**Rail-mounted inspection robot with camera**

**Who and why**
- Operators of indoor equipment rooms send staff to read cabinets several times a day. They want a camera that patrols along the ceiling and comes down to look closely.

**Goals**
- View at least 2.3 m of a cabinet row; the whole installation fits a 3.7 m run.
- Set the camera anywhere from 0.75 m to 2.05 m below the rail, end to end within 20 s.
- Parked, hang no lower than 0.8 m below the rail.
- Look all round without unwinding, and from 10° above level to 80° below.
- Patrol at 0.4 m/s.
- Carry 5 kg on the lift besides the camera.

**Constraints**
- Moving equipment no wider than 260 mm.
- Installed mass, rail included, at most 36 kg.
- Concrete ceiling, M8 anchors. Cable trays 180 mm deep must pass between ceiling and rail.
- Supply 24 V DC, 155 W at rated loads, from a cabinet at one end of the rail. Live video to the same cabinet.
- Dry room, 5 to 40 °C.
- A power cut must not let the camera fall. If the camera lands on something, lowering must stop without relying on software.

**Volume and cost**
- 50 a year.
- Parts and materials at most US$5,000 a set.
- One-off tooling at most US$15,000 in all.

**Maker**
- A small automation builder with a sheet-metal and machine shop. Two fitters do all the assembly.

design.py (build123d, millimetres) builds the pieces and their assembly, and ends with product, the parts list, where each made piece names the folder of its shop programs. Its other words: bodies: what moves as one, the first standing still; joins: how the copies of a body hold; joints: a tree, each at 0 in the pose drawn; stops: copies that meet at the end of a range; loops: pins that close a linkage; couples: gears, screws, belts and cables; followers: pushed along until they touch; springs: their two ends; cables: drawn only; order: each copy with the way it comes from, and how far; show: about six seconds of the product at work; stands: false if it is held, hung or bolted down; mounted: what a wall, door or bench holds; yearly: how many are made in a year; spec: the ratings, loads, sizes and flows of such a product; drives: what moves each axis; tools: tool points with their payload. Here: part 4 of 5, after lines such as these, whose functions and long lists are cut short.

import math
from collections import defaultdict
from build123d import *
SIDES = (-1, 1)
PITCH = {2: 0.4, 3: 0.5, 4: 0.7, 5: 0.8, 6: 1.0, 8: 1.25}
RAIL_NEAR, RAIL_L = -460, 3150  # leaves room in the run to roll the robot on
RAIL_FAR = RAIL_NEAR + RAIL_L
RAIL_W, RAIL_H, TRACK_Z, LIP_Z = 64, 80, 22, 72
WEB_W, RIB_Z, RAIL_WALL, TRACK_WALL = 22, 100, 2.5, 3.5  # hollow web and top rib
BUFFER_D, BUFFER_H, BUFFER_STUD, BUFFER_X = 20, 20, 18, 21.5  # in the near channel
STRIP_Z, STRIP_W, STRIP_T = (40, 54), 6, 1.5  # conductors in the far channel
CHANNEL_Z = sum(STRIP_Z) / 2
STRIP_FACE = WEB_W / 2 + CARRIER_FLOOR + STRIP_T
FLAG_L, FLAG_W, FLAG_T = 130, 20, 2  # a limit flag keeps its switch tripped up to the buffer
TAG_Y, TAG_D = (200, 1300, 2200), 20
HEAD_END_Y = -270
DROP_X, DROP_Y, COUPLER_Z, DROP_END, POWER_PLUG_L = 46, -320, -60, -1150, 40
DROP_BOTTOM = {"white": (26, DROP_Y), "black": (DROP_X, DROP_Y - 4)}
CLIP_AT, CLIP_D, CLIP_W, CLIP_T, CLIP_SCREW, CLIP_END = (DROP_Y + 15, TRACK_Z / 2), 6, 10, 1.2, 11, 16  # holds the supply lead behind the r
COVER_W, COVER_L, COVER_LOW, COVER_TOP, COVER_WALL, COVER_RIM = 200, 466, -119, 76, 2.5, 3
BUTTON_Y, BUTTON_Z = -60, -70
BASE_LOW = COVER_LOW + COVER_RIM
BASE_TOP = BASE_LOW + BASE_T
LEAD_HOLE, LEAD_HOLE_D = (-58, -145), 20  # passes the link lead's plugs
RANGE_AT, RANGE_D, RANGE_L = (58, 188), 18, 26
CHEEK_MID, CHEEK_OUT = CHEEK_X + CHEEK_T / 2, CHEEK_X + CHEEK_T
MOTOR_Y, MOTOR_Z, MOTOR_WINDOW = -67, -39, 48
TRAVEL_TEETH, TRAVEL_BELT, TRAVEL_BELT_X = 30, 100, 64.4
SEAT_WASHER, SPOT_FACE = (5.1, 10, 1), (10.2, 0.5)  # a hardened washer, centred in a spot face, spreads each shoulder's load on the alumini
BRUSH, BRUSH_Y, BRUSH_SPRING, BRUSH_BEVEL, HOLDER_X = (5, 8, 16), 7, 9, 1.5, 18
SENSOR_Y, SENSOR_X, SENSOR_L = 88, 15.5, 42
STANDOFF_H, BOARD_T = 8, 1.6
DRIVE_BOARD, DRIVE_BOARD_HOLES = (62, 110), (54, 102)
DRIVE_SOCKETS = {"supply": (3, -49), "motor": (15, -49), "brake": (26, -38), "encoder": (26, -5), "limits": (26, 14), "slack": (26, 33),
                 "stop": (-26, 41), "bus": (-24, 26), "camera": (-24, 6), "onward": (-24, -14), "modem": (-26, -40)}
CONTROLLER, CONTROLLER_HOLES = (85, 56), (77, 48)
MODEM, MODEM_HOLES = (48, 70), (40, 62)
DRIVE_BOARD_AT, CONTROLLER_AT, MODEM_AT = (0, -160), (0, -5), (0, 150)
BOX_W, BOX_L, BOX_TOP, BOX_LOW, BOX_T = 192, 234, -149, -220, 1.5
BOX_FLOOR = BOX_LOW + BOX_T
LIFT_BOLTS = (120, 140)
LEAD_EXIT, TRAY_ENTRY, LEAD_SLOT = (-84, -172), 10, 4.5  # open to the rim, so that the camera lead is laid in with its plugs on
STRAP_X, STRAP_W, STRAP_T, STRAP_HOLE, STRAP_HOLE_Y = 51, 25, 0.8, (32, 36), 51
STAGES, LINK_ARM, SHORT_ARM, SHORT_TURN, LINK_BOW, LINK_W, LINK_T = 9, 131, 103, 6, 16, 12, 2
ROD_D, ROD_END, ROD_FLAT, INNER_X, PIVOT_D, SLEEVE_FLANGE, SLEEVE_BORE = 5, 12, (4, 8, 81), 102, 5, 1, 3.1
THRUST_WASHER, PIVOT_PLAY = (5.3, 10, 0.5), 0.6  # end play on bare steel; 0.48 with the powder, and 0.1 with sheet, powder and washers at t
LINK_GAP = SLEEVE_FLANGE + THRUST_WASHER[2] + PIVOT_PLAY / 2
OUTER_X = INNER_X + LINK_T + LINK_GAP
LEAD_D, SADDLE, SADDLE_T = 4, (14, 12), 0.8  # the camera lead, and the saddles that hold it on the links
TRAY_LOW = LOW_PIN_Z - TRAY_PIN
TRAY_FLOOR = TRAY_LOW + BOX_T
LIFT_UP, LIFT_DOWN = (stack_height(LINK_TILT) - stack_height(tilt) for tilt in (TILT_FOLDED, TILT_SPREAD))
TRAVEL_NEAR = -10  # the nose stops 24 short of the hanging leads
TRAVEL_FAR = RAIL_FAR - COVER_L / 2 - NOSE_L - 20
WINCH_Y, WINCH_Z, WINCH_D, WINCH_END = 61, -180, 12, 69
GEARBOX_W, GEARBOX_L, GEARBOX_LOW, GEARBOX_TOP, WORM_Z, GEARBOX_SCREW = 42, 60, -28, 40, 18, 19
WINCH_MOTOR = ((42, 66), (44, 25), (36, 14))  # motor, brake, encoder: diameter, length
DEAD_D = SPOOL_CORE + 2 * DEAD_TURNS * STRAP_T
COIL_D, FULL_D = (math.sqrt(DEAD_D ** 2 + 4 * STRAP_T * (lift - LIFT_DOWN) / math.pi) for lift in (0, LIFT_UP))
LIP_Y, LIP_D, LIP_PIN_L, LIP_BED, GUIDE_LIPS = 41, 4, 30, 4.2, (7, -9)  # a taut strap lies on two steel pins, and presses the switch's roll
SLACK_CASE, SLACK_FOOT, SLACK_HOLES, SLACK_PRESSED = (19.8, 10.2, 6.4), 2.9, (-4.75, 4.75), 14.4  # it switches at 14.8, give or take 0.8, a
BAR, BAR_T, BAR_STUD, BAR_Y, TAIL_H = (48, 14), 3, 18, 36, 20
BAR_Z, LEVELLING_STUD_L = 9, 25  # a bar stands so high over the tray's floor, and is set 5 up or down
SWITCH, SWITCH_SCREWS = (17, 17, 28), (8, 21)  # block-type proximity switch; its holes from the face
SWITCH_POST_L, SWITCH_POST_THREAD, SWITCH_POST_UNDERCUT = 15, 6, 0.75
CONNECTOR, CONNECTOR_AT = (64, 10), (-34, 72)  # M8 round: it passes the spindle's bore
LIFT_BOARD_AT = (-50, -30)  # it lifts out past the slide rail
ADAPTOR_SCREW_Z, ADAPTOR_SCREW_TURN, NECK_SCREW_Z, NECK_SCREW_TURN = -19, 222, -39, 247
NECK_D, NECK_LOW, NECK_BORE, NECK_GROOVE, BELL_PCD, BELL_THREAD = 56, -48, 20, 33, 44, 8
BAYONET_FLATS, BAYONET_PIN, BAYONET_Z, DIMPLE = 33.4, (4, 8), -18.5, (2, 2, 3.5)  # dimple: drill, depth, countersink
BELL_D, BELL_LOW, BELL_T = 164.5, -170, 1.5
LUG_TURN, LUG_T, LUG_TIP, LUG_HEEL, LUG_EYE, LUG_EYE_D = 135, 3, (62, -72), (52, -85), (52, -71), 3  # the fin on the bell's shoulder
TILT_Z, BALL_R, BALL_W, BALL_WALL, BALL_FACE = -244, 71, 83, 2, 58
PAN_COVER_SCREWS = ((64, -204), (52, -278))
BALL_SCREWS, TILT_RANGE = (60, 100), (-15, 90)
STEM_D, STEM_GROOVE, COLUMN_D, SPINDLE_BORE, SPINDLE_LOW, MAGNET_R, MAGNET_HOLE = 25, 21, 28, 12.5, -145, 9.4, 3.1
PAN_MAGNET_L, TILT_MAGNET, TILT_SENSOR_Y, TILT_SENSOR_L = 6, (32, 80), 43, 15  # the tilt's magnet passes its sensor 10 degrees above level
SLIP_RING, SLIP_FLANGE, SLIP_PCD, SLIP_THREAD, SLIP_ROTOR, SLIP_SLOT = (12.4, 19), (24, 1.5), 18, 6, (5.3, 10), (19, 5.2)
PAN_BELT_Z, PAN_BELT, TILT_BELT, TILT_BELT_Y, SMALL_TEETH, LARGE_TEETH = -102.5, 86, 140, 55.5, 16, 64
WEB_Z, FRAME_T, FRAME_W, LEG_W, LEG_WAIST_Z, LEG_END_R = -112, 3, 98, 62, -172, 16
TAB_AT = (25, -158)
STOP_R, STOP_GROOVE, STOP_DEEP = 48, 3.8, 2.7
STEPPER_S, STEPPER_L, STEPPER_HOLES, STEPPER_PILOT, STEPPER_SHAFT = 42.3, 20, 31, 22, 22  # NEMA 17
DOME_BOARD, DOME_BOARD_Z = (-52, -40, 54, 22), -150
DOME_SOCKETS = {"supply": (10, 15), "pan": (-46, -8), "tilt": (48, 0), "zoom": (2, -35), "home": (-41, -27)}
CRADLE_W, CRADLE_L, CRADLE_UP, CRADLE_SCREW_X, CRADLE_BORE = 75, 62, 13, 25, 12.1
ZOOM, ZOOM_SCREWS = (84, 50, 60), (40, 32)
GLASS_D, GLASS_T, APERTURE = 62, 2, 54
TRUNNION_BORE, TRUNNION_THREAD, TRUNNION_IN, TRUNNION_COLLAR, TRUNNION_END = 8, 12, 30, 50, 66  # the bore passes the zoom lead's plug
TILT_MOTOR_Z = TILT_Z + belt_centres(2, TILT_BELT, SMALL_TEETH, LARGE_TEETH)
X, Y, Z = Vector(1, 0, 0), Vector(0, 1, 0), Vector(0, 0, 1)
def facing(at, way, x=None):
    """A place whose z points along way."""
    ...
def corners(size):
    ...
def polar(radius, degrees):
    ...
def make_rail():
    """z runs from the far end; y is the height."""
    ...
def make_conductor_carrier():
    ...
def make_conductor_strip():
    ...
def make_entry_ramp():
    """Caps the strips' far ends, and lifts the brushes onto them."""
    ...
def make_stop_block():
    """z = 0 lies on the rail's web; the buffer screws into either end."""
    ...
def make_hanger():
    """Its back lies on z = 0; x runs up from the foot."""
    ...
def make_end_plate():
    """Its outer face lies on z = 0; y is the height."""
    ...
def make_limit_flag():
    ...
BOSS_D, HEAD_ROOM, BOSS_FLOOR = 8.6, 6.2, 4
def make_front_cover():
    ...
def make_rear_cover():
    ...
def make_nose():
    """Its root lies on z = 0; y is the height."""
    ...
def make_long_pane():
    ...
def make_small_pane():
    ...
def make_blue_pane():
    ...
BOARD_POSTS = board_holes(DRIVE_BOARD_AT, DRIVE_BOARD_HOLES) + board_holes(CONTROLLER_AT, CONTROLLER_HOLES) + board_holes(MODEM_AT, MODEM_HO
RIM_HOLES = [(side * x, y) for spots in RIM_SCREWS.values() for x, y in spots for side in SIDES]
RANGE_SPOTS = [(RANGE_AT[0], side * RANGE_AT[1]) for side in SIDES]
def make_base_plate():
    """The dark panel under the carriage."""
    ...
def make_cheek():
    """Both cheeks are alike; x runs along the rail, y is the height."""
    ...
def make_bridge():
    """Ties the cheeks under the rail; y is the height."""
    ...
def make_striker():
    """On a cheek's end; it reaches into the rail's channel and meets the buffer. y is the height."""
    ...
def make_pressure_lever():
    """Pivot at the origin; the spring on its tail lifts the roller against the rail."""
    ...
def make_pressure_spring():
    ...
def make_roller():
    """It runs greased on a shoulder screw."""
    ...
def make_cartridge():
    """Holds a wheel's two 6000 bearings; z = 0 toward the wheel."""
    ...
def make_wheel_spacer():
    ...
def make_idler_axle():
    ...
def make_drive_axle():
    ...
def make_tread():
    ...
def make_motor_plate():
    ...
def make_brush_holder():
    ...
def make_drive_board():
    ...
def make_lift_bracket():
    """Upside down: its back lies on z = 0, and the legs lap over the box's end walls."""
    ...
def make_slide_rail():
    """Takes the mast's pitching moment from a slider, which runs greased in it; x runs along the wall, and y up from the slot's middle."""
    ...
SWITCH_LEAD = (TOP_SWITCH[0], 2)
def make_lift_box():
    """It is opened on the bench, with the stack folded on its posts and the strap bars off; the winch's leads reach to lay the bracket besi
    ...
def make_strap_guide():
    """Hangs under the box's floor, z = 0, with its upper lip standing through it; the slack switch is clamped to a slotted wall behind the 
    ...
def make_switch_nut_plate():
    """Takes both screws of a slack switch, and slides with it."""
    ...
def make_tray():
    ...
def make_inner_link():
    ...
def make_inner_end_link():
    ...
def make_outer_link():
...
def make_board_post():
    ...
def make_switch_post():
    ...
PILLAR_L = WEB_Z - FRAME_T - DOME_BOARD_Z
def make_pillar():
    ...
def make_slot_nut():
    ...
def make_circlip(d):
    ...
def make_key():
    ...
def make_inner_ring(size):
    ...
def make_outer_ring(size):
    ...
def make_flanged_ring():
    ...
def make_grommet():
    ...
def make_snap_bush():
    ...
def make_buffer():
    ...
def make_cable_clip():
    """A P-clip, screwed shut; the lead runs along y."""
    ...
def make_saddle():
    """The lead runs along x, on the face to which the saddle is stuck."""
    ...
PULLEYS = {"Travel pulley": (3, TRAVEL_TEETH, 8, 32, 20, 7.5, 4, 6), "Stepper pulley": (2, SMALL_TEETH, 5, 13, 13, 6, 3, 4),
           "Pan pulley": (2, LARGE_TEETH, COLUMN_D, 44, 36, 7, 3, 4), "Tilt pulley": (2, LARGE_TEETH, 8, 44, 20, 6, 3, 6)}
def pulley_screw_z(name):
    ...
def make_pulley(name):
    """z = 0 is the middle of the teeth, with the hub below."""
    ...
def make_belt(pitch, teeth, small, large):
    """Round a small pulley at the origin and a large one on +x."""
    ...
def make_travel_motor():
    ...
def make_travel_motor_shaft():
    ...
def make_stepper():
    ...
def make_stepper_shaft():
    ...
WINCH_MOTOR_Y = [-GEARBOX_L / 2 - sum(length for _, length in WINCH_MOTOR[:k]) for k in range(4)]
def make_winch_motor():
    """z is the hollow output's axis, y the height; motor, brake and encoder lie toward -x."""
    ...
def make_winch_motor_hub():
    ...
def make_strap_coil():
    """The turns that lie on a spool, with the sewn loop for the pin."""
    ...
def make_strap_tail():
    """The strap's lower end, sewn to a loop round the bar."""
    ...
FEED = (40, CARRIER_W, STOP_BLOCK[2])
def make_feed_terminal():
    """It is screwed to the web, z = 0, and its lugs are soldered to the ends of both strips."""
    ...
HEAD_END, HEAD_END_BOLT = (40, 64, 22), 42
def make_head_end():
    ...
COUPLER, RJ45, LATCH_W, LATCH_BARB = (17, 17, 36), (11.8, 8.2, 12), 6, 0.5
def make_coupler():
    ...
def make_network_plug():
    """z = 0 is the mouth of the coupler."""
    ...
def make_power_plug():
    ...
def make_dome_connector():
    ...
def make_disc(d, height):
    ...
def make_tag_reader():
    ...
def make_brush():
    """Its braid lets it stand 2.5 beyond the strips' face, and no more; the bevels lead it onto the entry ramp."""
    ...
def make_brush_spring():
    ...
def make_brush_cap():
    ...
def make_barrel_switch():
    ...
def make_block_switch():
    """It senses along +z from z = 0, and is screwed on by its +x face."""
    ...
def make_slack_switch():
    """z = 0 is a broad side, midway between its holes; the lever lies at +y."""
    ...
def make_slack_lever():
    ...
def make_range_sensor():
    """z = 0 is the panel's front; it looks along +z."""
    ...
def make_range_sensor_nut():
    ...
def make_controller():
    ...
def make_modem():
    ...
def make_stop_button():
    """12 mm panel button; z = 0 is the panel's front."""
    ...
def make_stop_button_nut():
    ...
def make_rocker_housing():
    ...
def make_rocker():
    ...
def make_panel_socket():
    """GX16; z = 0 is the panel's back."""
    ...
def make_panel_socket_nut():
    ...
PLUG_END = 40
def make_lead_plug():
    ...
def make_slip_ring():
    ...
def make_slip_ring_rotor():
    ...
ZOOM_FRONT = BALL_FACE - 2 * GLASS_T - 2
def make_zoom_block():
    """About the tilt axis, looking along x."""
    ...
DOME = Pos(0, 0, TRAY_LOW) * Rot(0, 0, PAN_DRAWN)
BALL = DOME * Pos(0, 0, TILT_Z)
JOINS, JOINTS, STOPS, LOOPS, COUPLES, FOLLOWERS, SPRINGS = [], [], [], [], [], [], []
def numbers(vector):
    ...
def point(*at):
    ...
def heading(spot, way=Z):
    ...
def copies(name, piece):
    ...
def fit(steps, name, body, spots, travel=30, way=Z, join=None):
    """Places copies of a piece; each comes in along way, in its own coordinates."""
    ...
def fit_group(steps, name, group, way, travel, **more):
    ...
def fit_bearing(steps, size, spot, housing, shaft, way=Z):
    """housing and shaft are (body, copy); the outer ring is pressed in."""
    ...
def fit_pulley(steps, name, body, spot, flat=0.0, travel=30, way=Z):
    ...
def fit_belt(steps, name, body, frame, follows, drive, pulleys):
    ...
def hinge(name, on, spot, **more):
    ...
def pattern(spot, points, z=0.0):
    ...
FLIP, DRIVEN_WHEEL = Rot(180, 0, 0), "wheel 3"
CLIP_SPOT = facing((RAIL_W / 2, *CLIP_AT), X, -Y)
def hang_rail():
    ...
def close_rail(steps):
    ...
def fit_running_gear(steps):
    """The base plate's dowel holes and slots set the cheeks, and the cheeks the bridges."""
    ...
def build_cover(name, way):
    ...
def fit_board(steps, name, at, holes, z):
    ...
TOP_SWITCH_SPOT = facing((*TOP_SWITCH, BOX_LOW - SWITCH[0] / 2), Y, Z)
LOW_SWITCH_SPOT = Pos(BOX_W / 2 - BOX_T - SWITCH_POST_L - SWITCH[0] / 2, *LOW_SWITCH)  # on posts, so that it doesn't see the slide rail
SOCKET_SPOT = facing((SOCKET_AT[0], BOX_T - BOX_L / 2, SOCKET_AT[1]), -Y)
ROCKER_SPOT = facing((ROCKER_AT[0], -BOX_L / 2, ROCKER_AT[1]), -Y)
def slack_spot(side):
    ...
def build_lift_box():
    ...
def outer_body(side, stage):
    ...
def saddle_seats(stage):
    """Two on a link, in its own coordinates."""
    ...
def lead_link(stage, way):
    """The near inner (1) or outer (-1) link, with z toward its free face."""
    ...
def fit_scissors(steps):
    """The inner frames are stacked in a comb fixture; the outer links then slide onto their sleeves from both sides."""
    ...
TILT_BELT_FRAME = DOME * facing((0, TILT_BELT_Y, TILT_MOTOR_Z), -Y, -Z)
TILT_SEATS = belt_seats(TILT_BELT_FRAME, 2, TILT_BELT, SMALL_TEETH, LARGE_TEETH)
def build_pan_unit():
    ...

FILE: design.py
def build_dome():
    steps, small = build_pan_unit()
    camera = []
    fit(camera, "Cradle", "tilt", [BALL])
    fit_group(steps, "cradle", camera, -Z, 60)
    pins = (("Cable trunnion", BALL * facing((0, 0, 0), -Y), "Pan leg-1"), ("Drive trunnion", TILT_SEATS[1] * Pos(0, 0, TILT_BELT_Y) * FLIP, "Pan leg-2"))
    for side, (name, spot, leg) in zip(SIDES, pins):
        # A bearing is pressed onto its trunnion on the bench, by the inner ring. Both are then pressed into the leg by the flange, with a forked anvil behind the leg
        # The flanges lie outside, where the trunnions' collars bear: the cradle is located both ways
        pivot = []
        [pin] = fit(pivot, name, "tilt", [spot])
        fit_bearing(pivot, "F6802", BALL * facing((0, side * TRUNNION_COLLAR, 0), -side * Y), ("pan", leg), ("tilt", pin))
        fit_group(steps, name.lower(), pivot, heading(spot), 30)
    # Tightened to 2 N m and locked, a nut grips the cradle with over three times the tilt's stall torque
    fit(steps, "Trunnion nut", "tilt", [BALL * facing((0, side * (CRADLE_W / 2 - FRAME_T), 0), -side * Y) for side in SIDES], 10)
    fit(steps, "Zoom block", "tilt", [BALL], 90, X)
    fit(steps, "Button screw M3x6", "tilt", [BALL * facing((x, y, CRADLE_LOW), -Z) for x, y in corners(ZOOM_SCREWS)])
    front = []
    [shell] = fit(front, "Ball front", "tilt", [BALL])
    fit(front, "Glass", "tilt", [BALL * facing((BALL_FACE - GLASS_T, 0, 0), X)], join=(shell, "glue"))
    fit(front, "Magnet 3x2", "tilt", [BALL * TILT_MAGNET_SPOT * Pos(0, 0, -2)], join=(shell, "glue"))
    fit_group(steps, "ball front", front, heading(BALL, X), 80)
    [back] = fit(steps, "Ball rear", "tilt", [BALL], 80, -X)
    fit(steps, "Countersunk screw M3x8", "tilt", [BALL * facing((i * CRADLE_SCREW_X, side * BALL_W / 2, 0), side * Y) for i in SIDES for side in SIDES])
    fit(steps, "Tapping screw 2.9x13", "tilt", [BALL * facing((-BOSS_FLOOR, y, z), -X) for y, z in corners(BALL_SCREWS)], 60)
    seat = BALL * facing((0, -FRAME_W / 2, STOP_R), -Y)
    fit(steps, "Washer M3", "pan", [seat])
    [stop] = fit(steps, "Cap screw M3x10", "pan", [seat * Pos(0, 0, WASHERS[3][2])])
    STOPS.extend({"joint": "tilt", "at": at, "between": [copy, stop]} for at, copy in zip(TILT_RANGE, (shell, back)))
    fit(steps, "Tilt home sensor", "pan", [BALL * facing((0, -TILT_SENSOR_Y, TILT_MAGNET[0]), -Y)])
    fit(steps, "Tilt home sensor nut", "pan", [BALL * facing((0, -FRAME_W / 2, TILT_MAGNET[0]), -Y)], 15)
    large = fit_pulley(steps, "Tilt pulley", "tilt", TILT_SEATS[1], 0.5, way=-Z)
    hinge("tilt", "pan", BALL * facing((0, 0, 0), Y), range=list(TILT_RANGE))
    fit_belt(steps, "Tilt belt", "pan", TILT_BELT_FRAME, "tilt rotor", "tilt", [small, large])
    halves = [DOME * Rot(0, 0, turn) for turn in (0, 180)]
    fit(steps, "Pan cover", "pan", halves, 90, X)
    fit(steps, "Button screw M3x6", "pan", [DOME * facing((i * TAB_AT[0], side * (FRAME_W / 2 + 3), TAB_AT[1]), side * Y) for i in SIDES for side in SIDES])
    fit(steps, "Tapping screw 2.9x13", "pan", [half * facing((BOSS_FLOOR, y, z), X) for half in halves for y, z in PAN_COVER_SCREWS], 50)
    top = []
    [bell] = fit(top, "Bell", "tray", [DOME])
    fit(top, "Bell lug", "tray", [DOME * Rot(0, 0, LUG_TURN) * Rot(90, 0, 0)], way=Y, join=(bell, "weld"))
    fit(top, "Neck", "tray", [DOME])
    fit(top, "Button screw M3x8", "tray", [DOME * facing((x, y, NECK_LOW - BELL_T), -Z) for x, y in BELL_HOLES])
    fit_group(steps, "bell", top, Z, 150)
    fit(steps, "Cone screw M5x16", "tray", [DOME * radial(STEM_GROOVE / 2 - CONE_SUNK + 16, NECK_SCREW_TURN, NECK_SCREW_Z)])
    fit(steps, "Set screw M5x16", "tray", [DOME * radial(STEM_GROOVE / 2 + 16, turn, NECK_SCREW_Z) for turn in thirds(NECK_SCREW_TURN)[1:]])
    return steps


def build_robot():
    steps = build_lift_box()
    fit_scissors(steps)
    [base] = fit(steps, "Base plate", "carriage", [Pos(0, 0, BASE_LOW)])
    fit(steps, "Cap screw M6x12", "carriage", pattern(Pos(), corners(LIFT_BOLTS), BASE_TOP))
    fit(steps, "Snap bush", "carriage", [Pos(*LEAD_HOLE, BASE_TOP)], 15, join=(base, "snap"))
    fit(steps, "Board post", "carriage", pattern(Pos(), BOARD_POSTS, BASE_TOP))
    for board in (("Drive board", DRIVE_BOARD_AT, DRIVE_BOARD_HOLES), ("Controller", CONTROLLER_AT, CONTROLLER_HOLES), ("Modem", MODEM_AT, MODEM_HOLES)):
        fit_board(steps, *board, BASE_TOP + STANDOFF_H)
    fit(steps, "Range sensor", "carriage", [facing((x, y, BASE_LOW), -Z) for x, y in RANGE_SPOTS])
    fit(steps, "Range sensor nut", "carriage", pattern(Pos(), RANGE_SPOTS, BASE_TOP))
    fit_running_gear(steps)
    fit(steps, "Lead plug", "carriage", [SOCKET_SPOT])
    fit_group(steps, "rear cover", build_cover("Rear cover", 1), Y, 370)
    fit_group(steps, "front cover", build_cover("Front cover", -1), -Y, 200)
    fit(steps, "Countersunk screw M3x8", "carriage", [facing((x, y, COVER_LOW), -Z) for x, y in RIM_HOLES], 12)
    fit_group(steps, "dome", build_dome(), -Z, 40, turn={"at": point(0, 0, TRAY_LOW), "axis": [0, 0, 1], "angle": 90})
    fit(steps, "Cone screw M5x10", "tray", [DOME * radial(NECK_GROOVE / 2 - CONE_SUNK + 10, ADAPTOR_SCREW_TURN, ADAPTOR_SCREW_Z)])
    return steps


JOINTS += [{"name": "travel", "type": "slide", "on": "rail", "moves": "carriage", "at": point(0, 0, TRACK_Z), "axis": [0, 1, 0], "range": [TRAVEL_NEAR, TRAVEL_FAR]},
           {"name": "lift", "type": "slide", "on": "carriage", "moves": "tray", "at": point(0, 0, TRAY_LOW), "axis": [0, 0, 1], "range": [round(LIFT_DOWN, 2), round(LIFT_UP, 2)]}]
ORDER = hang_rail()
fit_group(ORDER, "robot", build_robot(), Y, RAIL_FAR + COVER_L)
close_rail(ORDER)
COUPLES.sort(key=lambda couple: couple["drive"] != "travel")
# The winch drives the lift, and its ratio changes as the straps wind up: this is the mean
COUPLES.append({"follows": "winch", "drive": "lift", "ratio": round(-360 / (math.pi * (FULL_D + DEAD_D) / 2), 3), "cable": True})


# Cables and straps


def cable(d, finish, *stretches):
    """stretches: (body, point, point, ...) along its way."""
    spots = [(body, Vector(p)) for body, *points in stretches for p in points]
    ways = [(spots[k][1] - spots[k - 1][1]).normalized() for k in range(1, len(spots))]
    turns = [(ways[max(k - 1, 0)] + ways[min(k, len(ways) - 1)]).normalized() for k in range(len(spots))]
    return {"d": d, "finish": finish, "through": [[body, point(p), numbers(turn)] for (body, p), turn in zip(spots, turns)]}


def within(frame, *points):
    return [(frame * Pos(p)).position for p in points]


def strap(side):
    cords, middle, tail = 12, side * STRAP_X, TRAY_FLOOR + BAR_Z - STRAP_T + TAIL_H
    over = [Vector(middle, WINCH_Y, WINCH_Z) + Vector(0, *polar(COIL_D / 2 + STRAP_T, turn)) for turn in (120, 150, 190)]
    lips = [(middle, LIP_Y + STRAP_T / 2, BOX_LOW + z) for z in GUIDE_LIPS]
    runs = [cable(STRAP_T, "black fabric", ("winch", over[0]), ("carriage", *over[1:], *lips), ("tray", (middle, BAR_Y, tail)))]
    for k in range(cords):
        x = middle + (STRAP_W - 2.4) * (k / (cords - 1) - 0.5)
        runs.append(cable(2.4, "black fabric", ("carriage", (x, LIP_Y + 1.2, BOX_LOW + GUIDE_LIPS[1])), ("tray", (x, BAR_Y, tail))))
    return runs


def drive_socket(at, z, name):
    """The top of a plug on a drive board, and a point over it."""
    foot = Vector(*at, z + BOARD_T) + Vector(DRIVE_SOCKETS[name])
    return foot + 7 * Z, foot + 17 * Z


def rail_cables():
    feed, modem = Vector(WEB_W / 2 + FEED[2], RAIL_NEAR + FEED[0], CHANNEL_Z), Vector(HEAD_END[0] / 2, HEAD_END_Y - 20, RIB_Z + 11)
    boot, white, black = COUPLER[2] / 2 + 18, (-DROP_X, DROP_Y), (DROP_X, DROP_Y + 15)
    return [cable(6, BLACK_LEAD, ("rail", (*DROP_BOTTOM["black"], DROP_END), (DROP_X, -317, -1010), (*black, -735), (DROP_X, -314, -525), (*black, -110),
                                  *within(CLIP_SPOT, *[(0, j * CLIP_W, CLIP_D / 2 + CLIP_T) for j in SIDES[::-1]]), (35, -318, 41), (24, -370, CHANNEL_Z - 5), feed + (-7, 0, -5))),
            cable(4.5, WHITE_LEAD, ("rail", (*DROP_BOTTOM["white"], DROP_END), (30, DROP_Y, -1010), (22, DROP_Y, -750), (0, DROP_Y, -630), (-36, DROP_Y, -325)), ("coupler", (*white, COUPLER_Z - boot))),
            cable(4.5, WHITE_LEAD, ("coupler", (*white, COUPLER_Z + boot)), ("rail", (*white, 70), (-42, -312, 102), (-32, -296, modem.Z), (-modem.X, modem.Y, modem.Z))),
            cable(4, BLACK_LEAD, ("rail", modem, (34, -298, 108), (40, -330, 86), (36, -370, 60), (23, -402, CHANNEL_Z + 7), feed + (-7, 0, 7)))]


def carriage_cables():
    level = BASE_TOP + STANDOFF_H
    socket = {name: drive_socket(DRIVE_BOARD_AT, level, name) for name in DRIVE_SOCKETS}
    cap, leads = STRIP_FACE + BRUSH[2] + BRUSH_SPRING + 11, []
    for z, finish, x in zip(STRIP_Z, (BLACK_LEAD, RED_LEAD), (55, 59)):
        leads += [cable(2.2, finish, ("carriage", (cap, -BRUSH_Y, z), (cap + 7, 0, z), (cap, BRUSH_Y, z))),
                  cable(2.2, finish, ("carriage", (cap, -BRUSH_Y, z), (x, -16, z - 4), (x, -20, 10), (x, -20, -70), (x, -45, -92), (x, -130, -90), (x - 8, -168, -80), (30, -196, -76), (10, -208, -76), *socket["supply"][::-1]))]
    leads += [cable(3, RED_LEAD, ("carriage", *socket["modem"], (-16, -192, -75), (-4, -166, -75), (-4, -110, -77), (-4, 100, -78), (12, 156, -79), (18, 164, level + 11.6))),
              cable(4, BLACK_LEAD, ("carriage", (-79, MOTOR_Y - 18, MOTOR_Z), (-78, -105, -46), (-66, -170, -66), (-20, -196, -70), *socket["motor"][::-1])),
              cable(3, GREY_LEAD, ("carriage", (-82, MOTOR_Y - 18, MOTOR_Z + 4), (-84, -108, -42), (-66, -168, -60), (0, -176, -68), *socket["encoder"][::-1])),
              cable(3, GREY_LEAD, ("carriage", (-CHEEK_OUT - 3, 0, CHANNEL_Z), (-56, 0, 38), (-56, 0, -70), (-44, -30, -80), (-26, -38, -84), (-20, -27, level + 11.6))),
              cable(3, GREY_LEAD, ("carriage", (-14, -27, level + 11.6), (-14, -50, -82), (-16, -122, -77), *socket["bus"][::-1])),
              cable(4.5, GREY_LEAD, ("carriage", (20, 22.5, level + 8), (20, 50, level + 9), (0, 90, level + 9), (0, 115.5, level + 8)))]
    for side in SIDES:
        leads.append(cable(1.6, RED_LEAD, ("carriage", *[Vector(p) + 2.5 * side * Y for p in ((23 - COVER_W / 2, BUTTON_Y, BUTTON_Z), (-66, -68, -78), (-52, -96, -84), (-34, -108, -80))],
                                           *[p + 1.25 * side * Y for p in socket["stop"][::-1]])))
        leads.append(cable(3, BLACK_LEAD, ("carriage", (-SENSOR_X - SENSOR_L, side * SENSOR_Y, CHANNEL_Z), (-68, side * (SENSOR_Y - 6), 38), (-64 + 2 * side, -20, 0), (-62 + 2 * side, -28, -66),
                                           (-30, -60 + 4 * side, -82), (16, -118, -78), *socket["limits"][::-1])))
        top = Vector(RANGE_AT[0], side * RANGE_AT[1], BASE_LOW + RANGE_L)
        leads.append(cable(3, GREY_LEAD, ("carriage", top, top + 12 * Z, (46, side * 176, -66), (18, side * 166, -66), (3, side * 128, -71), (2, side * 60 - 27, -75),
                                          (-14, side * 12 - 27, -80), (-17, -27, level + 11.6))))
    plug = (SOCKET_SPOT * Pos(0, 0, PLUG_END)).position
    leads.append(cable(6, WHITE_LEAD, ("carriage", *socket["onward"], (-36, -184, -72), (-54, -186, -66), (-60, -160, -78), (*LEAD_HOLE, BASE_TOP + 8), (*LEAD_HOLE, BASE_LOW - 4),
                                       plug + (1, -8, 41), plug + (0, -34, 33), plug + (0, -40, 14), plug + (0, -22, 1), plug)))
    return leads


def lift_cables():
    socket = {name: drive_socket(LIFT_BOARD_AT, BOX_LOW + STANDOFF_H, name) for name in DRIVE_SOCKETS}
    pins, tabs = within(SOCKET_SPOT, (0, 0, -12))[0], within(ROCKER_SPOT, *[(x, y, -20) for x, y in corners((11, 7))])
    leads = []
    for finish, feed, load in ((RED_LEAD, tabs[1], tabs[0]), (BLACK_LEAD, tabs[3], tabs[2])):
        leads += [cable(2, finish, ("carriage", pins, pins + (8, 11, 3), feed + (-14, 10, 0), feed)),
                  cable(2, finish, ("carriage", load, load + (-12, 11, -4), (-37, -88, -187), *socket["supply"][::-1]))]
    leads.append(cable(3, GREY_LEAD, ("carriage", pins, pins + (-4, 16, 0), (-80, -40, -180), *socket["bus"][::-1])))
    for k, (name, (d, length), start) in enumerate(zip(("motor", "brake", "encoder"), WINCH_MOTOR, WINCH_MOTOR_Y)):
        side, x = Vector(-d / 2, WINCH_Y + start - length / 2, WINCH_Z + WORM_Z), 8 * k - 70
        service_loop = (x, -40 + 10 * k, -184), (x, 2, -174), (x, 8, -144), (x, -30, -130), (x, -76, -134), (x + 4, -90, -154)
        leads.append(cable(3, BLACK_LEAD, ("carriage", *socket[name], *service_loop, side + (-18, -12, 0), side)))
    # Each slack switch is wired from its common tag, under the lever's hinge, to the normally open one in the middle
    (left, onward), (right, back) = (within(slack_spot(side), *[(x, -SLACK_FOOT - 6.4, SLACK_CASE[2] / 2) for x in (-8, 0.8)]) for side in SIDES)
    floor = BOX_FLOOR + 2
    leads += [cable(1.2, RED_LEAD, ("carriage", *socket["slack"], (-17, 14, -196), (-16, 30, floor), (-30, 66, floor), (left.X + 6, 64, floor), left + (-4, -3, 18), left + (-4, -2, 2), left)),
              cable(1.2, RED_LEAD, ("carriage", onward, onward + (-2, 2, 4), (onward.X, 67.5, floor), (-40, 74, floor), (40, 74, floor), (right.X + 3, 68, floor), right + (-4, -3, 18), right + (-4, -2, 2), right)),
              cable(1.2, RED_LEAD, ("carriage", back, back + (-2, 2, 4), (back.X - 5, 67, floor), (28, 60, floor), (-11, 28, floor), (-15, 12, -196), *socket["slack"][::-1]))]
    low, top = (within(spot, (0, 0, -SWITCH[2]))[0] for spot in (LOW_SWITCH_SPOT, TOP_SWITCH_SPOT))
    leads += [cable(3, BLACK_LEAD, ("carriage", *socket["limits"], (-3, -10, -192), (51, 6, -206), low + (-4, 0, -11), low)),
              cable(3, BLACK_LEAD, ("carriage", *socket["limits"], (-3, -16, -194), (66, -12, -198), (*SWITCH_LEAD, BOX_FLOOR + 8), (*SWITCH_LEAD, BOX_LOW - 8), top + (0, -40, -22), top + (0, -30, -40),
                                    top + (0, -12, -30), top + (0, -12, -6), top))]
    return leads + camera_leads(socket["camera"])


def camera_leads(socket):
    """Down the near lattice on the links' free faces, inside the inner ones and outside the outer ones, with a loop round each knuckle.
    It turns under the last crossing to the tray's fixed pivot, so that no stretch grows as the stack opens."""
    def along(stage, way, *points):
        body = f"inner {stage}" if way > 0 else outer_body(-1, stage)
        return body, *within(lead_link(stage, way), *[p if len(p) == 3 else (*p, LINK_T / 2 + LEAD_D / 2) for p in points])

    def through(seat):
        return [tuple(p)[:2] for p in within(seat, *[(side * SADDLE[0] / 2, 0, 0) for side in (1, -1)])]

    inlet, outlet = (Vector(*CONNECTOR_AT, TRAY_FLOOR + CONNECTOR[1] / 2 + 1) + side * CONNECTOR[0] / 2 * X for side in SIDES)
    (x, z), lane, rear, entry, between = LEAD_EXIT, LEAD_D / 2 - INNER_X, BOX_L / 2, TRAY_LOW + TRAY_ENTRY, -(LINK_T + LINK_GAP) / 2
    stretches = [("carriage", *socket, (x, -6, z - 8), (x, rear - 20, z), (x + 3, rear + 6, z), ((x + lane) / 2, rear + 18, z), (lane - 1, rear + 9, z), (lane, rear, z), (lane, rear - 6, z))]
    knuckle_loop = (-LINK_ARM + 14, 14), (-LINK_ARM - 3, 12), (-LINK_ARM - 14, 2, between)
    for stage in range(1, STAGES):
        lower, upper = (through(seat) for seat in saddle_seats(stage))
        start = [(LINK_ARM + 1, -13), (LINK_ARM - 22, -14)] if stage > 1 else [(80, -8)]
        stretches.append(along(stage, 1 if stage % 2 else -1, *start, *upper, (0, -9), *lower, *knuckle_loop))
    long, short = (through(seat)[::-1] for seat in saddle_seats(STAGES))
    stretches += [along(STAGES, 1, (-LINK_ARM - 1, 13), (-LINK_ARM + 22, 14), *long, (-24, 6), (2, -7), (18, -3), (21, 10), (12, 19, between)),
                  along(STAGES, -1, (21, 12), (32, -3), *short, (84, -7), (107, 2)),
                  ("tray", (-OUTER_X - 4, rear + 8, entry + 3), (-98, rear + 18, entry), (x - 1, rear + 9, entry), (x, rear - 4, entry), (x + 1, 90, inlet.Z + 1), inlet + (-11, 3, 0), inlet)]
    tail = ("tray", outlet, outlet + (13, -4, 0), (19, 48, TRAY_FLOOR + 4), (12, 20, TRAY_FLOOR + 6), *within(DOME, (2, 2, -6), (0, 0, -40), (0, 0, SPINDLE_LOW + SLIP_RING[1])))
    return [cable(LEAD_D, "#dcdccd plastic", *stretches), cable(LEAD_D, GREY_LEAD, tail)]


def dome_cables():
    plug, loop = ({name: Vector(*at, DOME_BOARD_Z - BOARD_T - drop) for name, at in DOME_SOCKETS.items()} for drop in (7, 13))
    zoom = within(DOME, plug["zoom"], (1, -38, -168), (0, -FRAME_W / 2, LEG_WAIST_Z - 2), (7, -56, -186), (10, -57, -214), (5, -62, TILT_Z + 9), (1, -TRUNNION_COLLAR - 3, TILT_Z))
    rear, sensor = ZOOM_FRONT - ZOOM[0], Vector(0, -TILT_SENSOR_Y - TILT_SENSOR_L, TILT_Z + TILT_MAGNET[0])
    block_side = within(BALL, (2, -CRADLE_W / 2, 0), (-1, -30, 0), (-9, -27.5, 0), (rear, -27.5, 0), (rear - 12, -20, 0), (rear - 9, -9, 0), (rear, -7, 0))
    return [cable(3, GREY_LEAD, ("pan", *within(DOME, (0, 0, SPINDLE_LOW - SLIP_ROTOR[1]), (2, 3, -166), loop["supply"], plug["supply"]))),
            cable(2.5, RED_LEAD, ("pan", *within(DOME, plug["pan"], loop["pan"] - 4 * X, (-60, -8, -158), (-60, -8, WEB_Z - FRAME_T - STEPPER_L)))),
            cable(2.5, RED_LEAD, ("pan", *within(DOME, plug["tilt"], loop["tilt"] + 4 * Y, (44, 30, -160), (34, 36, TILT_MOTOR_Z - 3), (STEPPER_S / 2, 36, TILT_MOTOR_Z)))),
            cable(2, GREY_LEAD, ("pan", *within(DOME, plug["home"], loop["home"], (-14, -36, -170), (-3.5, -FRAME_W / 2, LEG_WAIST_Z), (-9, -54, -182), (-13, -54, -203), sensor + (-13, 1, -1), sensor + (-10, -5, -1), sensor + (-3, -5, 0), sensor))),
            cable(3, BLACK_LEAD, ("pan", *zoom), ("tilt", *block_side))]


BLACK_LEAD, RED_LEAD, GREY_LEAD, WHITE_LEAD = "black rubber", "red plastic", "grey plastic", "white plastic"
CABLES = strap(-1) + strap(1) + rail_cables() + carriage_cables() + lift_cables() + dome_cables()


def made(folder, material, finish):
    return {"folder": folder, "material": material, "finish": finish}


def unit(name, material, finish, grams, *threads, **more):
    return {"bought": name, "material": material, "finish": finish, "grams": grams, **({"threads": list(threads)} if threads else {}), **more}


def thread(d, start, end, spot=Pos(), pitch=None, male=False):
    return {"male": male, "d": d, "pitch": pitch or PITCH[d], "from": numbers((spot * Pos(0, 0, start)).position), "to": numbers((spot * Pos(0, 0, end)).position)}


def pulley_threads(name):
    _, _, bore_d, _, hub, _, screw, _ = PULLEYS[name]
    return [thread(screw, hub / 2, bore_d / 2, radial(0, turn, pulley_screw_z(name))) for turn in (0, 90)]


ALLOY, SHEET, ACETAL = "aluminium 6061-T6", "steel DC01", "acetal (POM)"
WHITE, GREY, IVORY = "#f1f0ec paint", "#b4b5a8 paint", "#dcdccd paint"
TRAVEL_MOTOR = "planetary gear motor 42 mm, 24 V 40 W, 210 rpm, 1.2 N m, encoder"
WORM_MOTOR = "worm gear motor 24 V 40 W, 100:1, 36 rpm, 5 N m, hollow shaft 12, spring-applied brake, encoder"
STEPPER = "pancake stepper motor NEMA 17, 20 long, 1 A, 0.14 N m"
FLANGED_BEARING = "flanged ball bearing F6802ZZ, 15 x 24 x 5"
WEBBING = "woven polyester tape 25 x 0.8, 3 kN, wound, with a sewn loop at each end; a matched pair from one roll"
BRUSH_UNIT = "collector carbon brush 5 x 8 x 16, 4.8 A, bevelled, with braid, spring and cap"
BUTTON = "latching push button for a 12 mm hole, normally closed, 24 V 2 A"
ROCKER = "lit rocker switch 21 x 24, cut-out 19.2 x 22, 2-pole, 10 A, 24 V"
SOCKET = "GX16 panel socket with nut, 8 pins, 5 A"
SLIP = "flanged capsule slip ring 12.4 mm, 12 ways, 2 A"
SLACK = "roller-lever snap switch, case 20 x 10, gold contacts 1 to 100 mA, solder tags"
HALL = "Hall-effect switch M5 x 0.5 with nut, 5 V, open collector"
RANGE = "time-of-flight range sensor M18 x 1 with nut, 8 x 8 zones, 60 degrees, 4 m, 24 V 0.5 W, RS-485"

if __name__ == "__main__":
    assembly = Compound(children=[
        *copies("Rail", make_rail()),  # Rail
        *copies("Conductor carrier", make_conductor_carrier()),  # Conductor carrier
        *copies("Conductor strip", make_conductor_strip()),  # Conductor strip
        *copies("Hanger", make_hanger()),  # Hanger

        *copies("End plate", make_end_plate()),  # End plate
        *copies("Limit flag", make_limit_flag()),  # Limit flag
        *copies("Front cover", make_front_cover()),  # Front cover
        *copies("Rear cover", make_rear_cover()),  # Rear cover
        *copies("Nose", make_nose()),  # Nose
        *copies("Long pane", make_long_pane()),  # Long pane
        *copies("Small pane", make_small_pane()),  # Small pane
        *copies("Blue pane", make_blue_pane()),  # Blue pane
        *copies("Base plate", make_base_plate()),  # Base plate
        *copies("Cheek", make_cheek()),  # Cheek
        *copies("Bridge", make_bridge()),  # Bridge
        *copies("Pressure lever", make_pressure_lever()),  # Pressure lever
        *copies("Cartridge", make_cartridge()),  # Cartridge
        *copies("Pressure spring", make_pressure_spring()),  # Pressure spring
        *copies("Roller", make_roller()),  # Roller
        *copies("Idler axle", make_idler_axle()),  # Idler axle
        *copies("Drive axle", make_drive_axle()),  # Drive axle
        *copies("Tread", make_tread()),  # Tread
        *copies("Motor plate", make_motor_plate()),  # Motor plate
        *copies("Brush holder", make_brush_holder()),  # Brush holder
        *copies("Drive board", make_drive_board()),  # Drive board
        *copies("Lift bracket", make_lift_bracket()),  # Lift bracket
        *copies("Lift box", make_lift_box()),  # Lift box
        *copies("Tray", make_tray()),  # Tray
        *copies("Inner link", make_inner_link()),  # Inner link
        *copies("Inner end link", make_inner_end_link()),  # Inner end link
        *copies("Outer link", make_outer_link()),  # Outer link
        *copies("Outer end link", make_outer_end_link()),  # Outer end link
        *copies("Cross rod", make_cross_rod()),  # Cross rod
        *copies("Pivot sleeve", make_pivot_sleeve()),  # Pivot sleeve
        *copies("Slider bush", make_slider_bush()),  # Slider bush
        *copies("Link stud", make_link_stud()),  # Link stud
        *copies("Strap bar", make_strap_bar()),  # Strap bar
        *copies("Stop post", make_stop_post()),  # Stop post
        *copies("Switch target", make_switch_target()),  # Switch target
        *copies("Winch block", make_winch_block()),  # Winch block
        *copies("Winch shaft", make_winch_shaft()),  # Winch shaft
        *copies("Spool", make_spool()),  # Spool
        *copies("Adaptor", make_adaptor()),  # Adaptor
        *copies("Neck", make_neck()),  # Neck
        *copies("Bell", make_bell()),  # Bell
        *copies("Spindle", make_spindle()),  # Spindle
        *copies("Pan hub", make_pan_hub()),  # Pan hub
        *copies("Pan plate", make_pan_plate()),  # Pan plate
        *copies("Pan leg", make_pan_leg()),  # Pan leg
        *copies("Cradle", make_cradle()),  # Cradle
        *copies("Pan cover", make_pan_cover()),  # Pan cover
        *copies("Ball front", make_ball_front()),  # Ball front
        *copies("Ball rear", make_ball_rear()),  # Ball rear
        *copies("Cable trunnion", make_cable_trunnion()),  # Cable trunnion
        *copies("Drive trunnion", make_drive_trunnion()),  # Drive trunnion
        *copies("Dome board", make_dome_board()),  # Dome board
        *copies("Entry ramp", make_entry_ramp()),  # Entry ramp
        *copies("Stop block", make_stop_block()),  # Stop block
        *copies("Striker", make_striker()),  # Striker
        *copies("Wheel spacer", make_wheel_spacer()),  # Wheel spacer
        *copies("Pan spacer", make_pan_spacer()),  # Pan spacer
        *copies("Strap guide", make_strap_guide()),  # Strap guide
        *copies("Slide rail", make_slide_rail()),  # Slide rail
        *copies("Slider stud", make_slider_stud()),  # Slider stud
        *copies("Switch nut plate", make_switch_nut_plate()),  # Switch nut plate
        *copies("Bell lug", make_bell_lug()),  # Bell lug
        *copies("Cap screw M2x6", make_cap_screw(2, 6)),  # Cap screw M2x6
        *copies("Cap screw M2x12", make_cap_screw(2, 12)),  # Cap screw M2x12
        *copies("Cap screw M3x10", make_cap_screw(3, 10)),  # Cap screw M3x10
        *copies("Cap screw M3x25", make_cap_screw(3, 25)),  # Cap screw M3x25
        *copies("Cap screw M4x10", make_cap_screw(4, 10)),  # Cap screw M4x10
        *copies("Cap screw M4x12", make_cap_screw(4, 12)),  # Cap screw M4x12
        *copies("Cap screw M4x35", make_cap_screw(4, 35)),  # Cap screw M4x35
        *copies("Cap screw M5x12", make_cap_screw(5, 12)),  # Cap screw M5x12
        *copies("Cap screw M6x12", make_cap_screw(6, 12)),  # Cap screw M6x12
        *copies("Cap screw M6x14", make_cap_screw(6, 14)),  # Cap screw M6x14
        *copies("Button screw M3x6", make_button_screw(3, 6)),  # Button screw M3x6
        *copies("Button screw M3x8", make_button_screw(3, 8)),  # Button screw M3x8
        *copies("Button screw M4x6", make_button_screw(4, 6)),  # Button screw M4x6
        *copies("Button screw M4x20", make_button_screw(4, 20)),  # Button screw M4x20
        *copies("Countersunk screw M3x8", make_sunk_screw(3, 8)),  # Countersunk screw M3x8
        *copies("Countersunk screw M4x16", make_sunk_screw(4, 16)),  # Countersunk screw M4x16
        *copies("Countersunk screw M6x14", make_sunk_screw(6, 14)),  # Countersunk screw M6x14
        *copies("Set screw M3x4", make_set_screw(3, 4)),  # Set screw M3x4
        *copies("Set screw M3x6", make_set_screw(3, 6)),  # Set screw M3x6
        *copies("Set screw M4x6", make_set_screw(4, 6)),  # Set screw M4x6
        *copies("Set screw M5x16", make_set_screw(5, 16)),  # Set screw M5x16
        *copies("Cone screw M5x10", make_cone_screw(10)),  # Cone screw M5x10
        *copies("Cone screw M5x16", make_cone_screw(16)),  # Cone screw M5x16
        *copies("Tapping screw 2.9x13", make_tapping_screw(2.9, 13)),  # Tapping screw 2.9x13
        *copies("Tapping screw 4.8x19", make_tapping_screw(4.8, 19)),  # Tapping screw 4.8x19
        *copies("Tapping screw 4.8x25", make_tapping_screw(4.8, 25)),  # Tapping screw 4.8x25
        *copies("Anchor bolt", make_anchor_bolt()),  # Anchor bolt
        *copies("Locknut M3", make_flanged_locknut()),  # Locknut M3
        *copies("Locknut M4", make_locknut(4)),  # Locknut M4
        *copies("Nut M4", make_nut(4)),  # Nut M4
        *copies("Thin nut M8x1", make_thin_nut()),  # Thin nut M8x1
        *copies("Trunnion nut", make_trunnion_nut()),  # Trunnion nut
        *copies("Washer M3", make_washer(3)),  # Washer M3
        *copies("Washer M4", make_washer(4)),  # Washer M4
        *copies("Seat washer", ring(*SEAT_WASHER)),  # Seat washer
        *copies("Thrust washer", ring(*THRUST_WASHER)),  # Thrust washer
        *copies("Clinch nut M4", make_clinch_nut(4)),  # Clinch nut M4
        *copies("Clinch nut M6", make_clinch_nut(6)),  # Clinch nut M6
        *copies("Clinch standoff", make_clinch_standoff()),  # Clinch standoff
        *copies("Clinch stud", make_clinch_stud(4, 12)),  # Clinch stud
        *copies("Levelling stud", make_clinch_stud(4, LEVELLING_STUD_L)),  # Levelling stud
        *copies("Crossing stud", make_clinch_stud(3, ROD_END)),  # Crossing stud
        *copies("Rail stud", make_clinch_stud(3, 15)),  # Rail stud
        *copies("Dowel 4x8", make_pin(*BAYONET_PIN)),  # Dowel 4x8
        *copies("Dowel 4x12", make_pin(4, 12)),  # Dowel 4x12
        *copies("Dowel 4x16", make_pin(4, 16)),  # Dowel 4x16
        *copies("Dowel 4x30", make_pin(LIP_D, LIP_PIN_L)),  # Dowel 4x30
        *copies("Magnet 3x2", make_disc(3, 2)),  # Magnet 3x2
        *copies("Magnet 3x6", make_disc(3, PAN_MAGNET_L)),  # Magnet 3x6
        *copies("Bearing 6000 inner ring", make_inner_ring("6000")),  # Bearing 6000 inner ring
        *copies("Bearing 6000 outer ring", make_outer_ring("6000")),  # Bearing 6000 outer ring
        *copies("Bearing 6001 inner ring", make_inner_ring("6001")),  # Bearing 6001 inner ring
        *copies("Bearing 6001 outer ring", make_outer_ring("6001")),  # Bearing 6001 outer ring
        *copies("Bearing 6805 inner ring", make_inner_ring("6805")),  # Bearing 6805 inner ring
        *copies("Bearing 6805 outer ring", make_outer_ring("6805")),  # Bearing 6805 outer ring
        *copies("Bearing F6802 inner ring", make_inner_ring("6802")),  # Bearing F6802 inner ring
        *copies("Bearing F6802 outer ring", make_flanged_ring()),  # Bearing F6802 outer ring
        *copies("Pivot screw", make_pivot_screw()),  # Pivot screw
        *copies("Shoulder screw", make_shoulder_screw()),  # Shoulder screw
        *copies("Board post", make_board_post()),  # Board post
        *copies("Switch post", make_switch_post()),  # Switch post
        *copies("Pillar", make_pillar()),  # Pillar
        *copies("Slot nut", make_slot_nut()),  # Slot nut
        *copies("Circlip 10", make_circlip(10)),  # Circlip 10
        *copies("Circlip 12", make_circlip(12)),  # Circlip 12
        *copies("Circlip 25", make_circlip(25)),  # Circlip 25
        *copies("Grooved pin", make_pin(3, 30)),  # Grooved pin
        *copies("Key", make_key()),  # Key
        *copies("Grommet", make_grommet()),  # Grommet
        *copies("Snap bush", make_snap_bush()),  # Snap bush
        *copies("Buffer", make_buffer()),  # Buffer
        *copies("Cable clip", make_cable_clip()),  # Cable clip
        *copies("Lead saddle", make_saddle()),  # Lead saddle
        *copies("Travel pulley", make_pulley("Travel pulley")),  # Travel pulley
        *copies("Stepper pulley", make_pulley("Stepper pulley")),  # Stepper pulley
        *copies("Pan pulley", make_pulley("Pan pulley")),  # Pan pulley
        *copies("Tilt pulley", make_pulley("Tilt pulley")),  # Tilt pulley
        *copies("Travel belt", make_belt(3, TRAVEL_BELT, TRAVEL_TEETH, TRAVEL_TEETH)),  # Travel belt
        *copies("Pan belt", make_belt(2, PAN_BELT, SMALL_TEETH, LARGE_TEETH)),  # Pan belt
        *copies("Tilt belt", make_belt(2, TILT_BELT, SMALL_TEETH, LARGE_TEETH)),  # Tilt belt
        *copies("Travel motor", make_travel_motor()),  # Travel motor
        *copies("Travel motor shaft", make_travel_motor_shaft()),  # Travel motor shaft
        *copies("Stepper", make_stepper()),  # Stepper
        *copies("Stepper shaft", make_stepper_shaft()),  # Stepper shaft
        *copies("Winch motor", make_winch_motor()),  # Winch motor
        *copies("Winch motor hub", make_winch_motor_hub()),  # Winch motor hub
        *copies("Strap coil", make_strap_coil()),  # Strap coil
        *copies("Strap tail", make_strap_tail()),  # Strap tail
        *copies("Feed terminal", make_feed_terminal()),  # Feed terminal
        *copies("Head-end modem", make_head_end()),  # Head-end modem
        *copies("Network coupler", make_coupler()),  # Network coupler
        *copies("Blue network plug", make_network_plug()),  # Blue network plug
        *copies("White network plug", make_network_plug()),  # White network plug
        *copies("Power plug", make_power_plug()),  # Power plug
        *copies("Position tag", make_disc(TAG_D, FLAG_T)),  # Position tag
        *copies("Tag reader", make_tag_reader()),  # Tag reader
        *copies("Brush", make_brush()),  # Brush
        *copies("Brush spring", make_brush_spring()),  # Brush spring
        *copies("Brush cap", make_brush_cap()),  # Brush cap
        *copies("Travel limit switch", make_barrel_switch()),  # Travel limit switch
        *copies("Lift limit switch", make_block_switch()),  # Lift limit switch
        *copies("Slack switch", make_slack_switch()),  # Slack switch
        *copies("Slack switch lever", make_slack_lever()),  # Slack switch lever
        *copies("Range sensor", make_range_sensor()),  # Range sensor
        *copies("Range sensor nut", make_range_sensor_nut()),  # Range sensor nut
        *copies("Tilt home sensor", make_disc(5, TILT_SENSOR_L)),  # Tilt home sensor
        *copies("Tilt home sensor nut", make_tilt_sensor_nut()),  # Tilt home sensor nut
        *copies("Controller", make_controller()),  # Controller
        *copies("Modem", make_modem()),  # Modem
        *copies("Stop button", make_stop_button()),  # Stop button
        *copies("Stop button nut", make_stop_button_nut()),  # Stop button nut
        *copies("Rocker housing", make_rocker_housing()),  # Rocker housing
        *copies("Rocker", make_rocker()),  # Rocker
        *copies("Panel socket", make_panel_socket()),  # Panel socket
        *copies("Panel socket nut", make_panel_socket_nut()),  # Panel socket nut
        *copies("Lead plug", make_lead_plug()),  # Lead plug
        *copies("Dome connector", make_dome_connector()),  # Dome connector
        *copies("Slip ring", make_slip_ring()),  # Slip ring
        *copies("Slip ring rotor", make_slip_ring_rotor()),  # Slip ring rotor
        *copies("Zoom block", make_zoom_block()),  # Zoom block
        *copies("Glass", make_disc(GLASS_D, GLASS_T)),  # Glass
    ])

product = {
    "name": "Overhead rail inspection robot",
    "yearly": 50,
    "pieces": {
        "Rail": made("rail", "aluminium 6063-T6", "aluminium"),
        "Conductor carrier": made("conductor_carrier", "PVC", "grey plastic"),
        "Conductor strip": made("conductor_strip", "copper", "copper"),
        "Hanger": made("hanger", "galvanised steel DX51D", "zinc steel"),
        "End plate": made("end_plate", SHEET, WHITE),
        "Limit flag": made("limit_flag", "galvanised steel DX51D", "zinc steel"),
        "Front cover": made("front_cover", "PA12", WHITE),
        "Rear cover": made("rear_cover", "PA12", WHITE),
        "Nose": made("nose", "PA12", WHITE),
        "Long pane": made("long_pane", "acrylic", "#17151a plastic"),
        "Small pane": made("small_pane", "acrylic", "#17151a plastic"),
        "Blue pane": made("blue_pane", "acrylic", "#2c2a78 plastic"),
        "Base plate": made("base_plate", ALLOY, "black paint"),
        "Cheek": made("cheek", ALLOY, "aluminium"),
        "Bridge": made("bridge", ALLOY, "aluminium"),
        "Pressure lever": made("pressure_lever", ALLOY, "aluminium"),
        "Cartridge": made("cartridge", ALLOY, "aluminium"),
        "Pressure spring": made("pressure_spring", "spring steel", "steel"),
        "Roller": made("roller", ACETAL, "white plastic"),
        "Idler axle": made("idler_axle", "steel C45", "blackened steel"),
        "Drive axle": made("drive_axle", "steel C45", "blackened steel"),
        "Tread": made("tread", "TPU", "#d98a1f plastic"),
        "Motor plate": made("motor_plate", ALLOY, "aluminium"),
        "Brush holder": made("brush_holder", "PA12", "grey plastic"),
        "Drive board": made("drive_board", "FR4", "green plastic"),
        "Lift bracket": made("lift_bracket", SHEET, GREY),
        "Lift box": made("lift_box", SHEET, GREY),
        "Tray": made("tray", SHEET, GREY),
        "Inner link": made("inner_link", "structural steel S355", IVORY),
        "Inner end link": made("inner_end_link", "structural steel S355", IVORY),
        "Outer link": made("outer_link", "structural steel S355", IVORY),
        "Outer end link": made("outer_end_link", "structural steel S355", IVORY),
        "Cross rod": made("cross_rod", "stainless steel 303", "stainless steel"),
        "Pivot sleeve": made("pivot_sleeve", "brass C360", "nickel"),
        "Slider bush": made("slider_bush", ACETAL, "white plastic"),
        "Link stud": made("link_stud", "brass C360", "nickel"),
        "Strap bar": made("strap_bar", "galvanised steel DX51D", "zinc steel"),
        "Stop post": made("stop_post", "free-cutting steel 11SMnPb30", "zinc steel"),
        "Switch target": made("switch_target", "free-cutting steel 11SMnPb30", "zinc steel"),
        "Winch block": made("winch_block", ALLOY, "aluminium"),
        "Winch shaft": made("winch_shaft", "steel C45", "blackened steel"),
        "Spool": made("spool", ACETAL, "black plastic"),
        "Adaptor": made("adaptor", ALLOY, WHITE),
        "Neck": made("neck", ALLOY, WHITE),
        "Bell": made("bell", "aluminium 1050-H14", WHITE),
        "Spindle": made("spindle", ALLOY, "aluminium"),
        "Pan hub": made("pan_hub", ALLOY, "aluminium"),
        "Pan plate": made("pan_plate", "aluminium 5052-H32", "aluminium"),
        "Pan leg": made("pan_leg", "aluminium 5052-H32", "aluminium"),
        "Cradle": made("cradle", "aluminium 5052-H32", "aluminium"),
        "Pan cover": made("pan_cover", "PA12", "black paint"),
        "Ball front": made("ball_front", "PA12", "black paint"),
        "Ball rear": made("ball_rear", "PA12", "black paint"),
        "Cable trunnion": made("cable_trunnion", "stainless steel 303", "stainless steel"),
        "Drive trunnion": made("drive_trunnion", "stainless steel 303", "stainless steel"),
        "Dome board": made("dome_board", "FR4", "green plastic"),
        "Entry ramp": made("entry_ramp", "PA12", "grey plastic"),
        "Stop block": made("stop_block", ALLOY, "aluminium"),
        "Striker": made("striker", ALLOY, "aluminium"),
        "Wheel spacer": made("wheel_spacer", "stainless steel 303", "stainless steel"),
        "Pan spacer": made("pan_spacer", ALLOY, "aluminium"),
        "Strap guide": made("strap_guide", "PA12", "black plastic"),
        "Slide rail": made("slide_rail", "structural steel S355", "zinc steel"),
        "Slider stud": made("slider_stud", "brass C360", "nickel"),
        "Switch nut plate": made("switch_nut_plate", "galvanised steel DX51D", "zinc steel"),
        "Bell lug": made("bell_lug", "aluminium 5052-H32", WHITE),
        "Cap screw M2x6": {"bought": "ISO4762 M2x6", "finish": "zinc steel"},
        "Cap screw M2x12": {"bought": "ISO4762 M2x12", "finish": "zinc steel"},
        "Cap screw M3x10": {"bought": "ISO4762 M3x10", "finish": "zinc steel"},
        "Cap screw M3x25": {"bought": "ISO4762 M3x25", "finish": "zinc steel"},
        "Cap screw M4x10": {"bought": "ISO4762 M4x10", "finish": "zinc steel"},
        "Cap screw M4x12": {"bought": "ISO4762 M4x12", "finish": "zinc steel"},
        "Cap screw M4x35": {"bought": "ISO4762 M4x35", "finish": "zinc steel"},
        "Cap screw M5x12": {"bought": "ISO4762 M5x12", "finish": "zinc steel"},
        "Cap screw M6x12": {"bought": "ISO4762 M6x12", "finish": "zinc steel"},
        "Cap screw M6x14": {"bought": "ISO4762 M6x14", "finish": "zinc steel"},
        "Button screw M3x6": {"bought": "ISO7380 M3x6", "finish": "zinc steel"},
        "Button screw M3x8": {"bought": "ISO7380 M3x8", "finish": "zinc steel"},
        "Button screw M4x6": {"bought": "ISO7380 M4x6", "finish": "zinc steel"},
        "Button screw M4x20": {"bought": "ISO7380 M4x20", "finish": "zinc steel"},
        "Countersunk screw M3x8": {"bought": "ISO10642 M3x8", "finish": "zinc steel"},
        "Countersunk screw M4x16": {"bought": "ISO10642 M4x16", "finish": "zinc steel"},
        "Countersunk screw M6x14": {"bought": "ISO10642 M6x14", "finish": "zinc steel"},
        "Set screw M3x4": {"bought": "ISO4026 M3x4"},
        "Set screw M3x6": {"bought": "ISO4026 M3x6"},
        "Set screw M4x6": {"bought": "ISO4026 M4x6"},
        "Set screw M5x16": {"bought": "ISO4026 M5x16"},
        "Cone screw M5x10": unit("cone-point set screw ISO 4027 M5 x 10", "alloy steel", "blackened steel", 1, thread(5, 0, CONE_POINT - 10, male=True)),
        "Cone screw M5x16": unit("cone-point set screw ISO 4027 M5 x 16", "alloy steel", "blackened steel", 1.7, thread(5, 0, CONE_POINT - 16, male=True)),
        "Tapping screw 2.9x13": {"bought": "TAPPING 2.9x13", "finish": "zinc steel"},
        "Tapping screw 4.8x19": {"bought": "TAPPING 4.8x19", "finish": "zinc steel"},
        "Tapping screw 4.8x25": {"bought": "TAPPING 4.8x25", "finish": "zinc steel"},
        "Anchor bolt": {"bought": "ISO4017 M8x30", "finish": "zinc steel"},
        "Locknut M3": unit("flanged nylon-insert nut M3, flange 8", "steel", "zinc steel", 0.6, thread(3, 0, 2.4)),
        "Locknut M4": {"bought": "ISO10511 M4", "finish": "zinc steel"},
        "Nut M4": {"bought": "ISO4032 M4", "finish": "zinc steel"},
        "Thin nut M8x1": {"bought": "ISO4035 M8x1"},
        "Trunnion nut": unit("thin panel nut M12x1, hexagon 17, 4 thick, brass", "brass", "brass", 4.7, thread(TRUNNION_THREAD, 0, 4, pitch=1)),
        "Washer M3": {"bought": "ISO7089 M3", "finish": "zinc steel"},
        "Washer M4": {"bought": "ISO7089 M4", "finish": "zinc steel"},
        "Seat washer": unit("hardened support washer DIN 988 S 5 x 10 x 1", "spring steel", "blackened steel", 0.46),
        "Thrust washer": unit("plastic washer M5, 5.3 x 10 x 0.5, thin, nylon", "PA66", "white plastic", 0.032),
        "Clinch nut M4": {"bought": "CLINCH M4"},
        "Clinch nut M6": {"bought": "CLINCH M6"},
        "Clinch standoff": {"bought": "STANDOFF M3x8"},
        "Clinch stud": {"bought": "STUD M4x12"},
        "Levelling stud": {"bought": "STUD M4x25"},
        "Crossing stud": {"bought": "STUD M3x12"},
        "Rail stud": {"bought": "STUD M3x15"},
        "Dowel 4x8": {"bought": "ISO2338 4x8"},
        "Dowel 4x12": {"bought": "ISO2338 4x12"},
        "Dowel 4x16": {"bought": "ISO2338 4x16"},
        "Dowel 4x30": {"bought": "ISO2338 4x30"},
        "Magnet 3x2": {"bought": "MAGNET 3x2"},
        "Magnet 3x6": {"bought": "MAGNET 3x6"},
        "Bearing 6000 inner ring": {"bought": "BEARING 6000"},
        "Bearing 6000 outer ring": {"bought": "BEARING 6000"},
        "Bearing 6001 inner ring": {"bought": "BEARING 6001"},
        "Bearing 6001 outer ring": {"bought": "BEARING 6001"},
        "Bearing 6805 inner ring": {"bought": "BEARING 6805"},
        "Bearing 6805 outer ring": {"bought": "BEARING 6805"},
        "Bearing F6802 inner ring": unit(FLANGED_BEARING, "steel", "steel", 2.8),
        "Bearing F6802 outer ring": unit(FLANGED_BEARING, "steel", "steel", 5.2),
        "Pivot screw": unit("flanged button head screw ISO 7380-2 M3 x 12", "stainless steel", "stainless steel", 0.9, thread(3, 0, -ROD_END, male=True)),
        "Shoulder screw": unit("shoulder screw 6 x 10, M5, ISO 7379, 12.9", "alloy steel 12.9", "blackened steel", 5.9, thread(5, -2.4, -9.5, male=True)),
        "Board post": unit("male-female hexagon standoff M3 x 8 + 4, 5.5 across flats, brass", "brass", "brass", 1.7, thread(3, 0, -4, male=True), thread(3, STANDOFF_H, STANDOFF_H - 5.5)),
        "Switch post": unit("male-female hexagon standoff M3 x 15 + 6, 5.5 across flats, brass", "brass", "brass", 3.34,
                            thread(3, -SWITCH_POST_UNDERCUT, -SWITCH_POST_THREAD, male=True), thread(3, SWITCH_POST_L, SWITCH_POST_L - SWITCH_POST_THREAD)),
        "Pillar": unit("hexagon standoff M3 x 35, female-female, 5.5 across flats, brass", "brass", "brass", 6.8, thread(3, 0, 8), thread(3, PILLAR_L, PILLAR_L - 8)),
        "Slot nut": unit("slide-in slot nut M6 for slot 8", "mild steel", "zinc steel", 13.8, thread(6, 1.2, -6.4)),
        "Circlip 10": unit("shaft circlip DIN 471 10 x 1, groove 9.6 x 1.1", "spring steel", "blackened steel", 0.43, flexible=True),
        "Circlip 12": unit("shaft circlip DIN 471 12 x 1, groove 11.5 x 1.1", "spring steel", "blackened steel", 0.5, flexible=True),
        "Circlip 25": unit("shaft circlip DIN 471 25 x 1.2, groove 23.9 x 1.3", "spring steel", "blackened steel", 1.9, flexible=True),
        "Grooved pin": unit("full-length grooved pin ISO 8740 3 x 30", "steel", "steel", 1.6),
        "Key": unit("parallel key DIN6885 A 4 x 4 x 20, steel C45", "steel C45", "steel", 2.4),
        "Grommet": unit("slit rubber grommet, bore 5, hole 8, sheet 1.5", "rubber", "black rubber", 0.4, flexible=True),
        "Snap bush": unit("open nylon snap bush for a 20 mm hole, 5 mm panel", "PA66", "black plastic", 0.9, flexible=True),
        "Buffer": unit("rubber buffer 20 x 20 M6, one stud 18 mm", "rubber", "black rubber", 15, thread(6, 0, -BUFFER_STUD, male=True)),
        "Cable clip": unit("nylon P-clip 6 mm, 10 wide, M5, black", "PA66", "black plastic", 0.6),
        "Lead saddle": unit("self-adhesive cable saddle 14 x 12 for a 4 mm lead", "PA66", "#dcdccd plastic", 0.2),
        "Travel pulley": unit("flanged timing pulley 30-3M-09, bore 8", "aluminium 6061", "aluminium", 24, *pulley_threads("Travel pulley")),
        "Stepper pulley": unit("flanged timing pulley 16-2GT-06, bore 5", "aluminium 6061", "aluminium", 3.3, *pulley_threads("Stepper pulley")),
        "Pan pulley": unit("flanged timing pulley 64-2GT-06, bore 28", "aluminium 6061", "aluminium", 24, *pulley_threads("Pan pulley")),
        "Tilt pulley": unit("flanged timing pulley 64-2GT-06, bore 8", "aluminium 6061", "aluminium", 34, *pulley_threads("Tilt pulley")),
        "Travel belt": unit("timing belt round-tooth 3 mm, 9 wide, endless, 300 long, 100 teeth", "rubber", "black rubber", 6.5, flexible=True),
        "Pan belt": unit("timing belt round-tooth 2 mm, 6 wide, endless, 172 long, 86 teeth", "rubber", "black rubber", 1.3, flexible=True),
        "Tilt belt": unit("timing belt round-tooth 2 mm, 6 wide, endless, 280 long, 140 teeth", "rubber", "black rubber", 2.1, flexible=True),
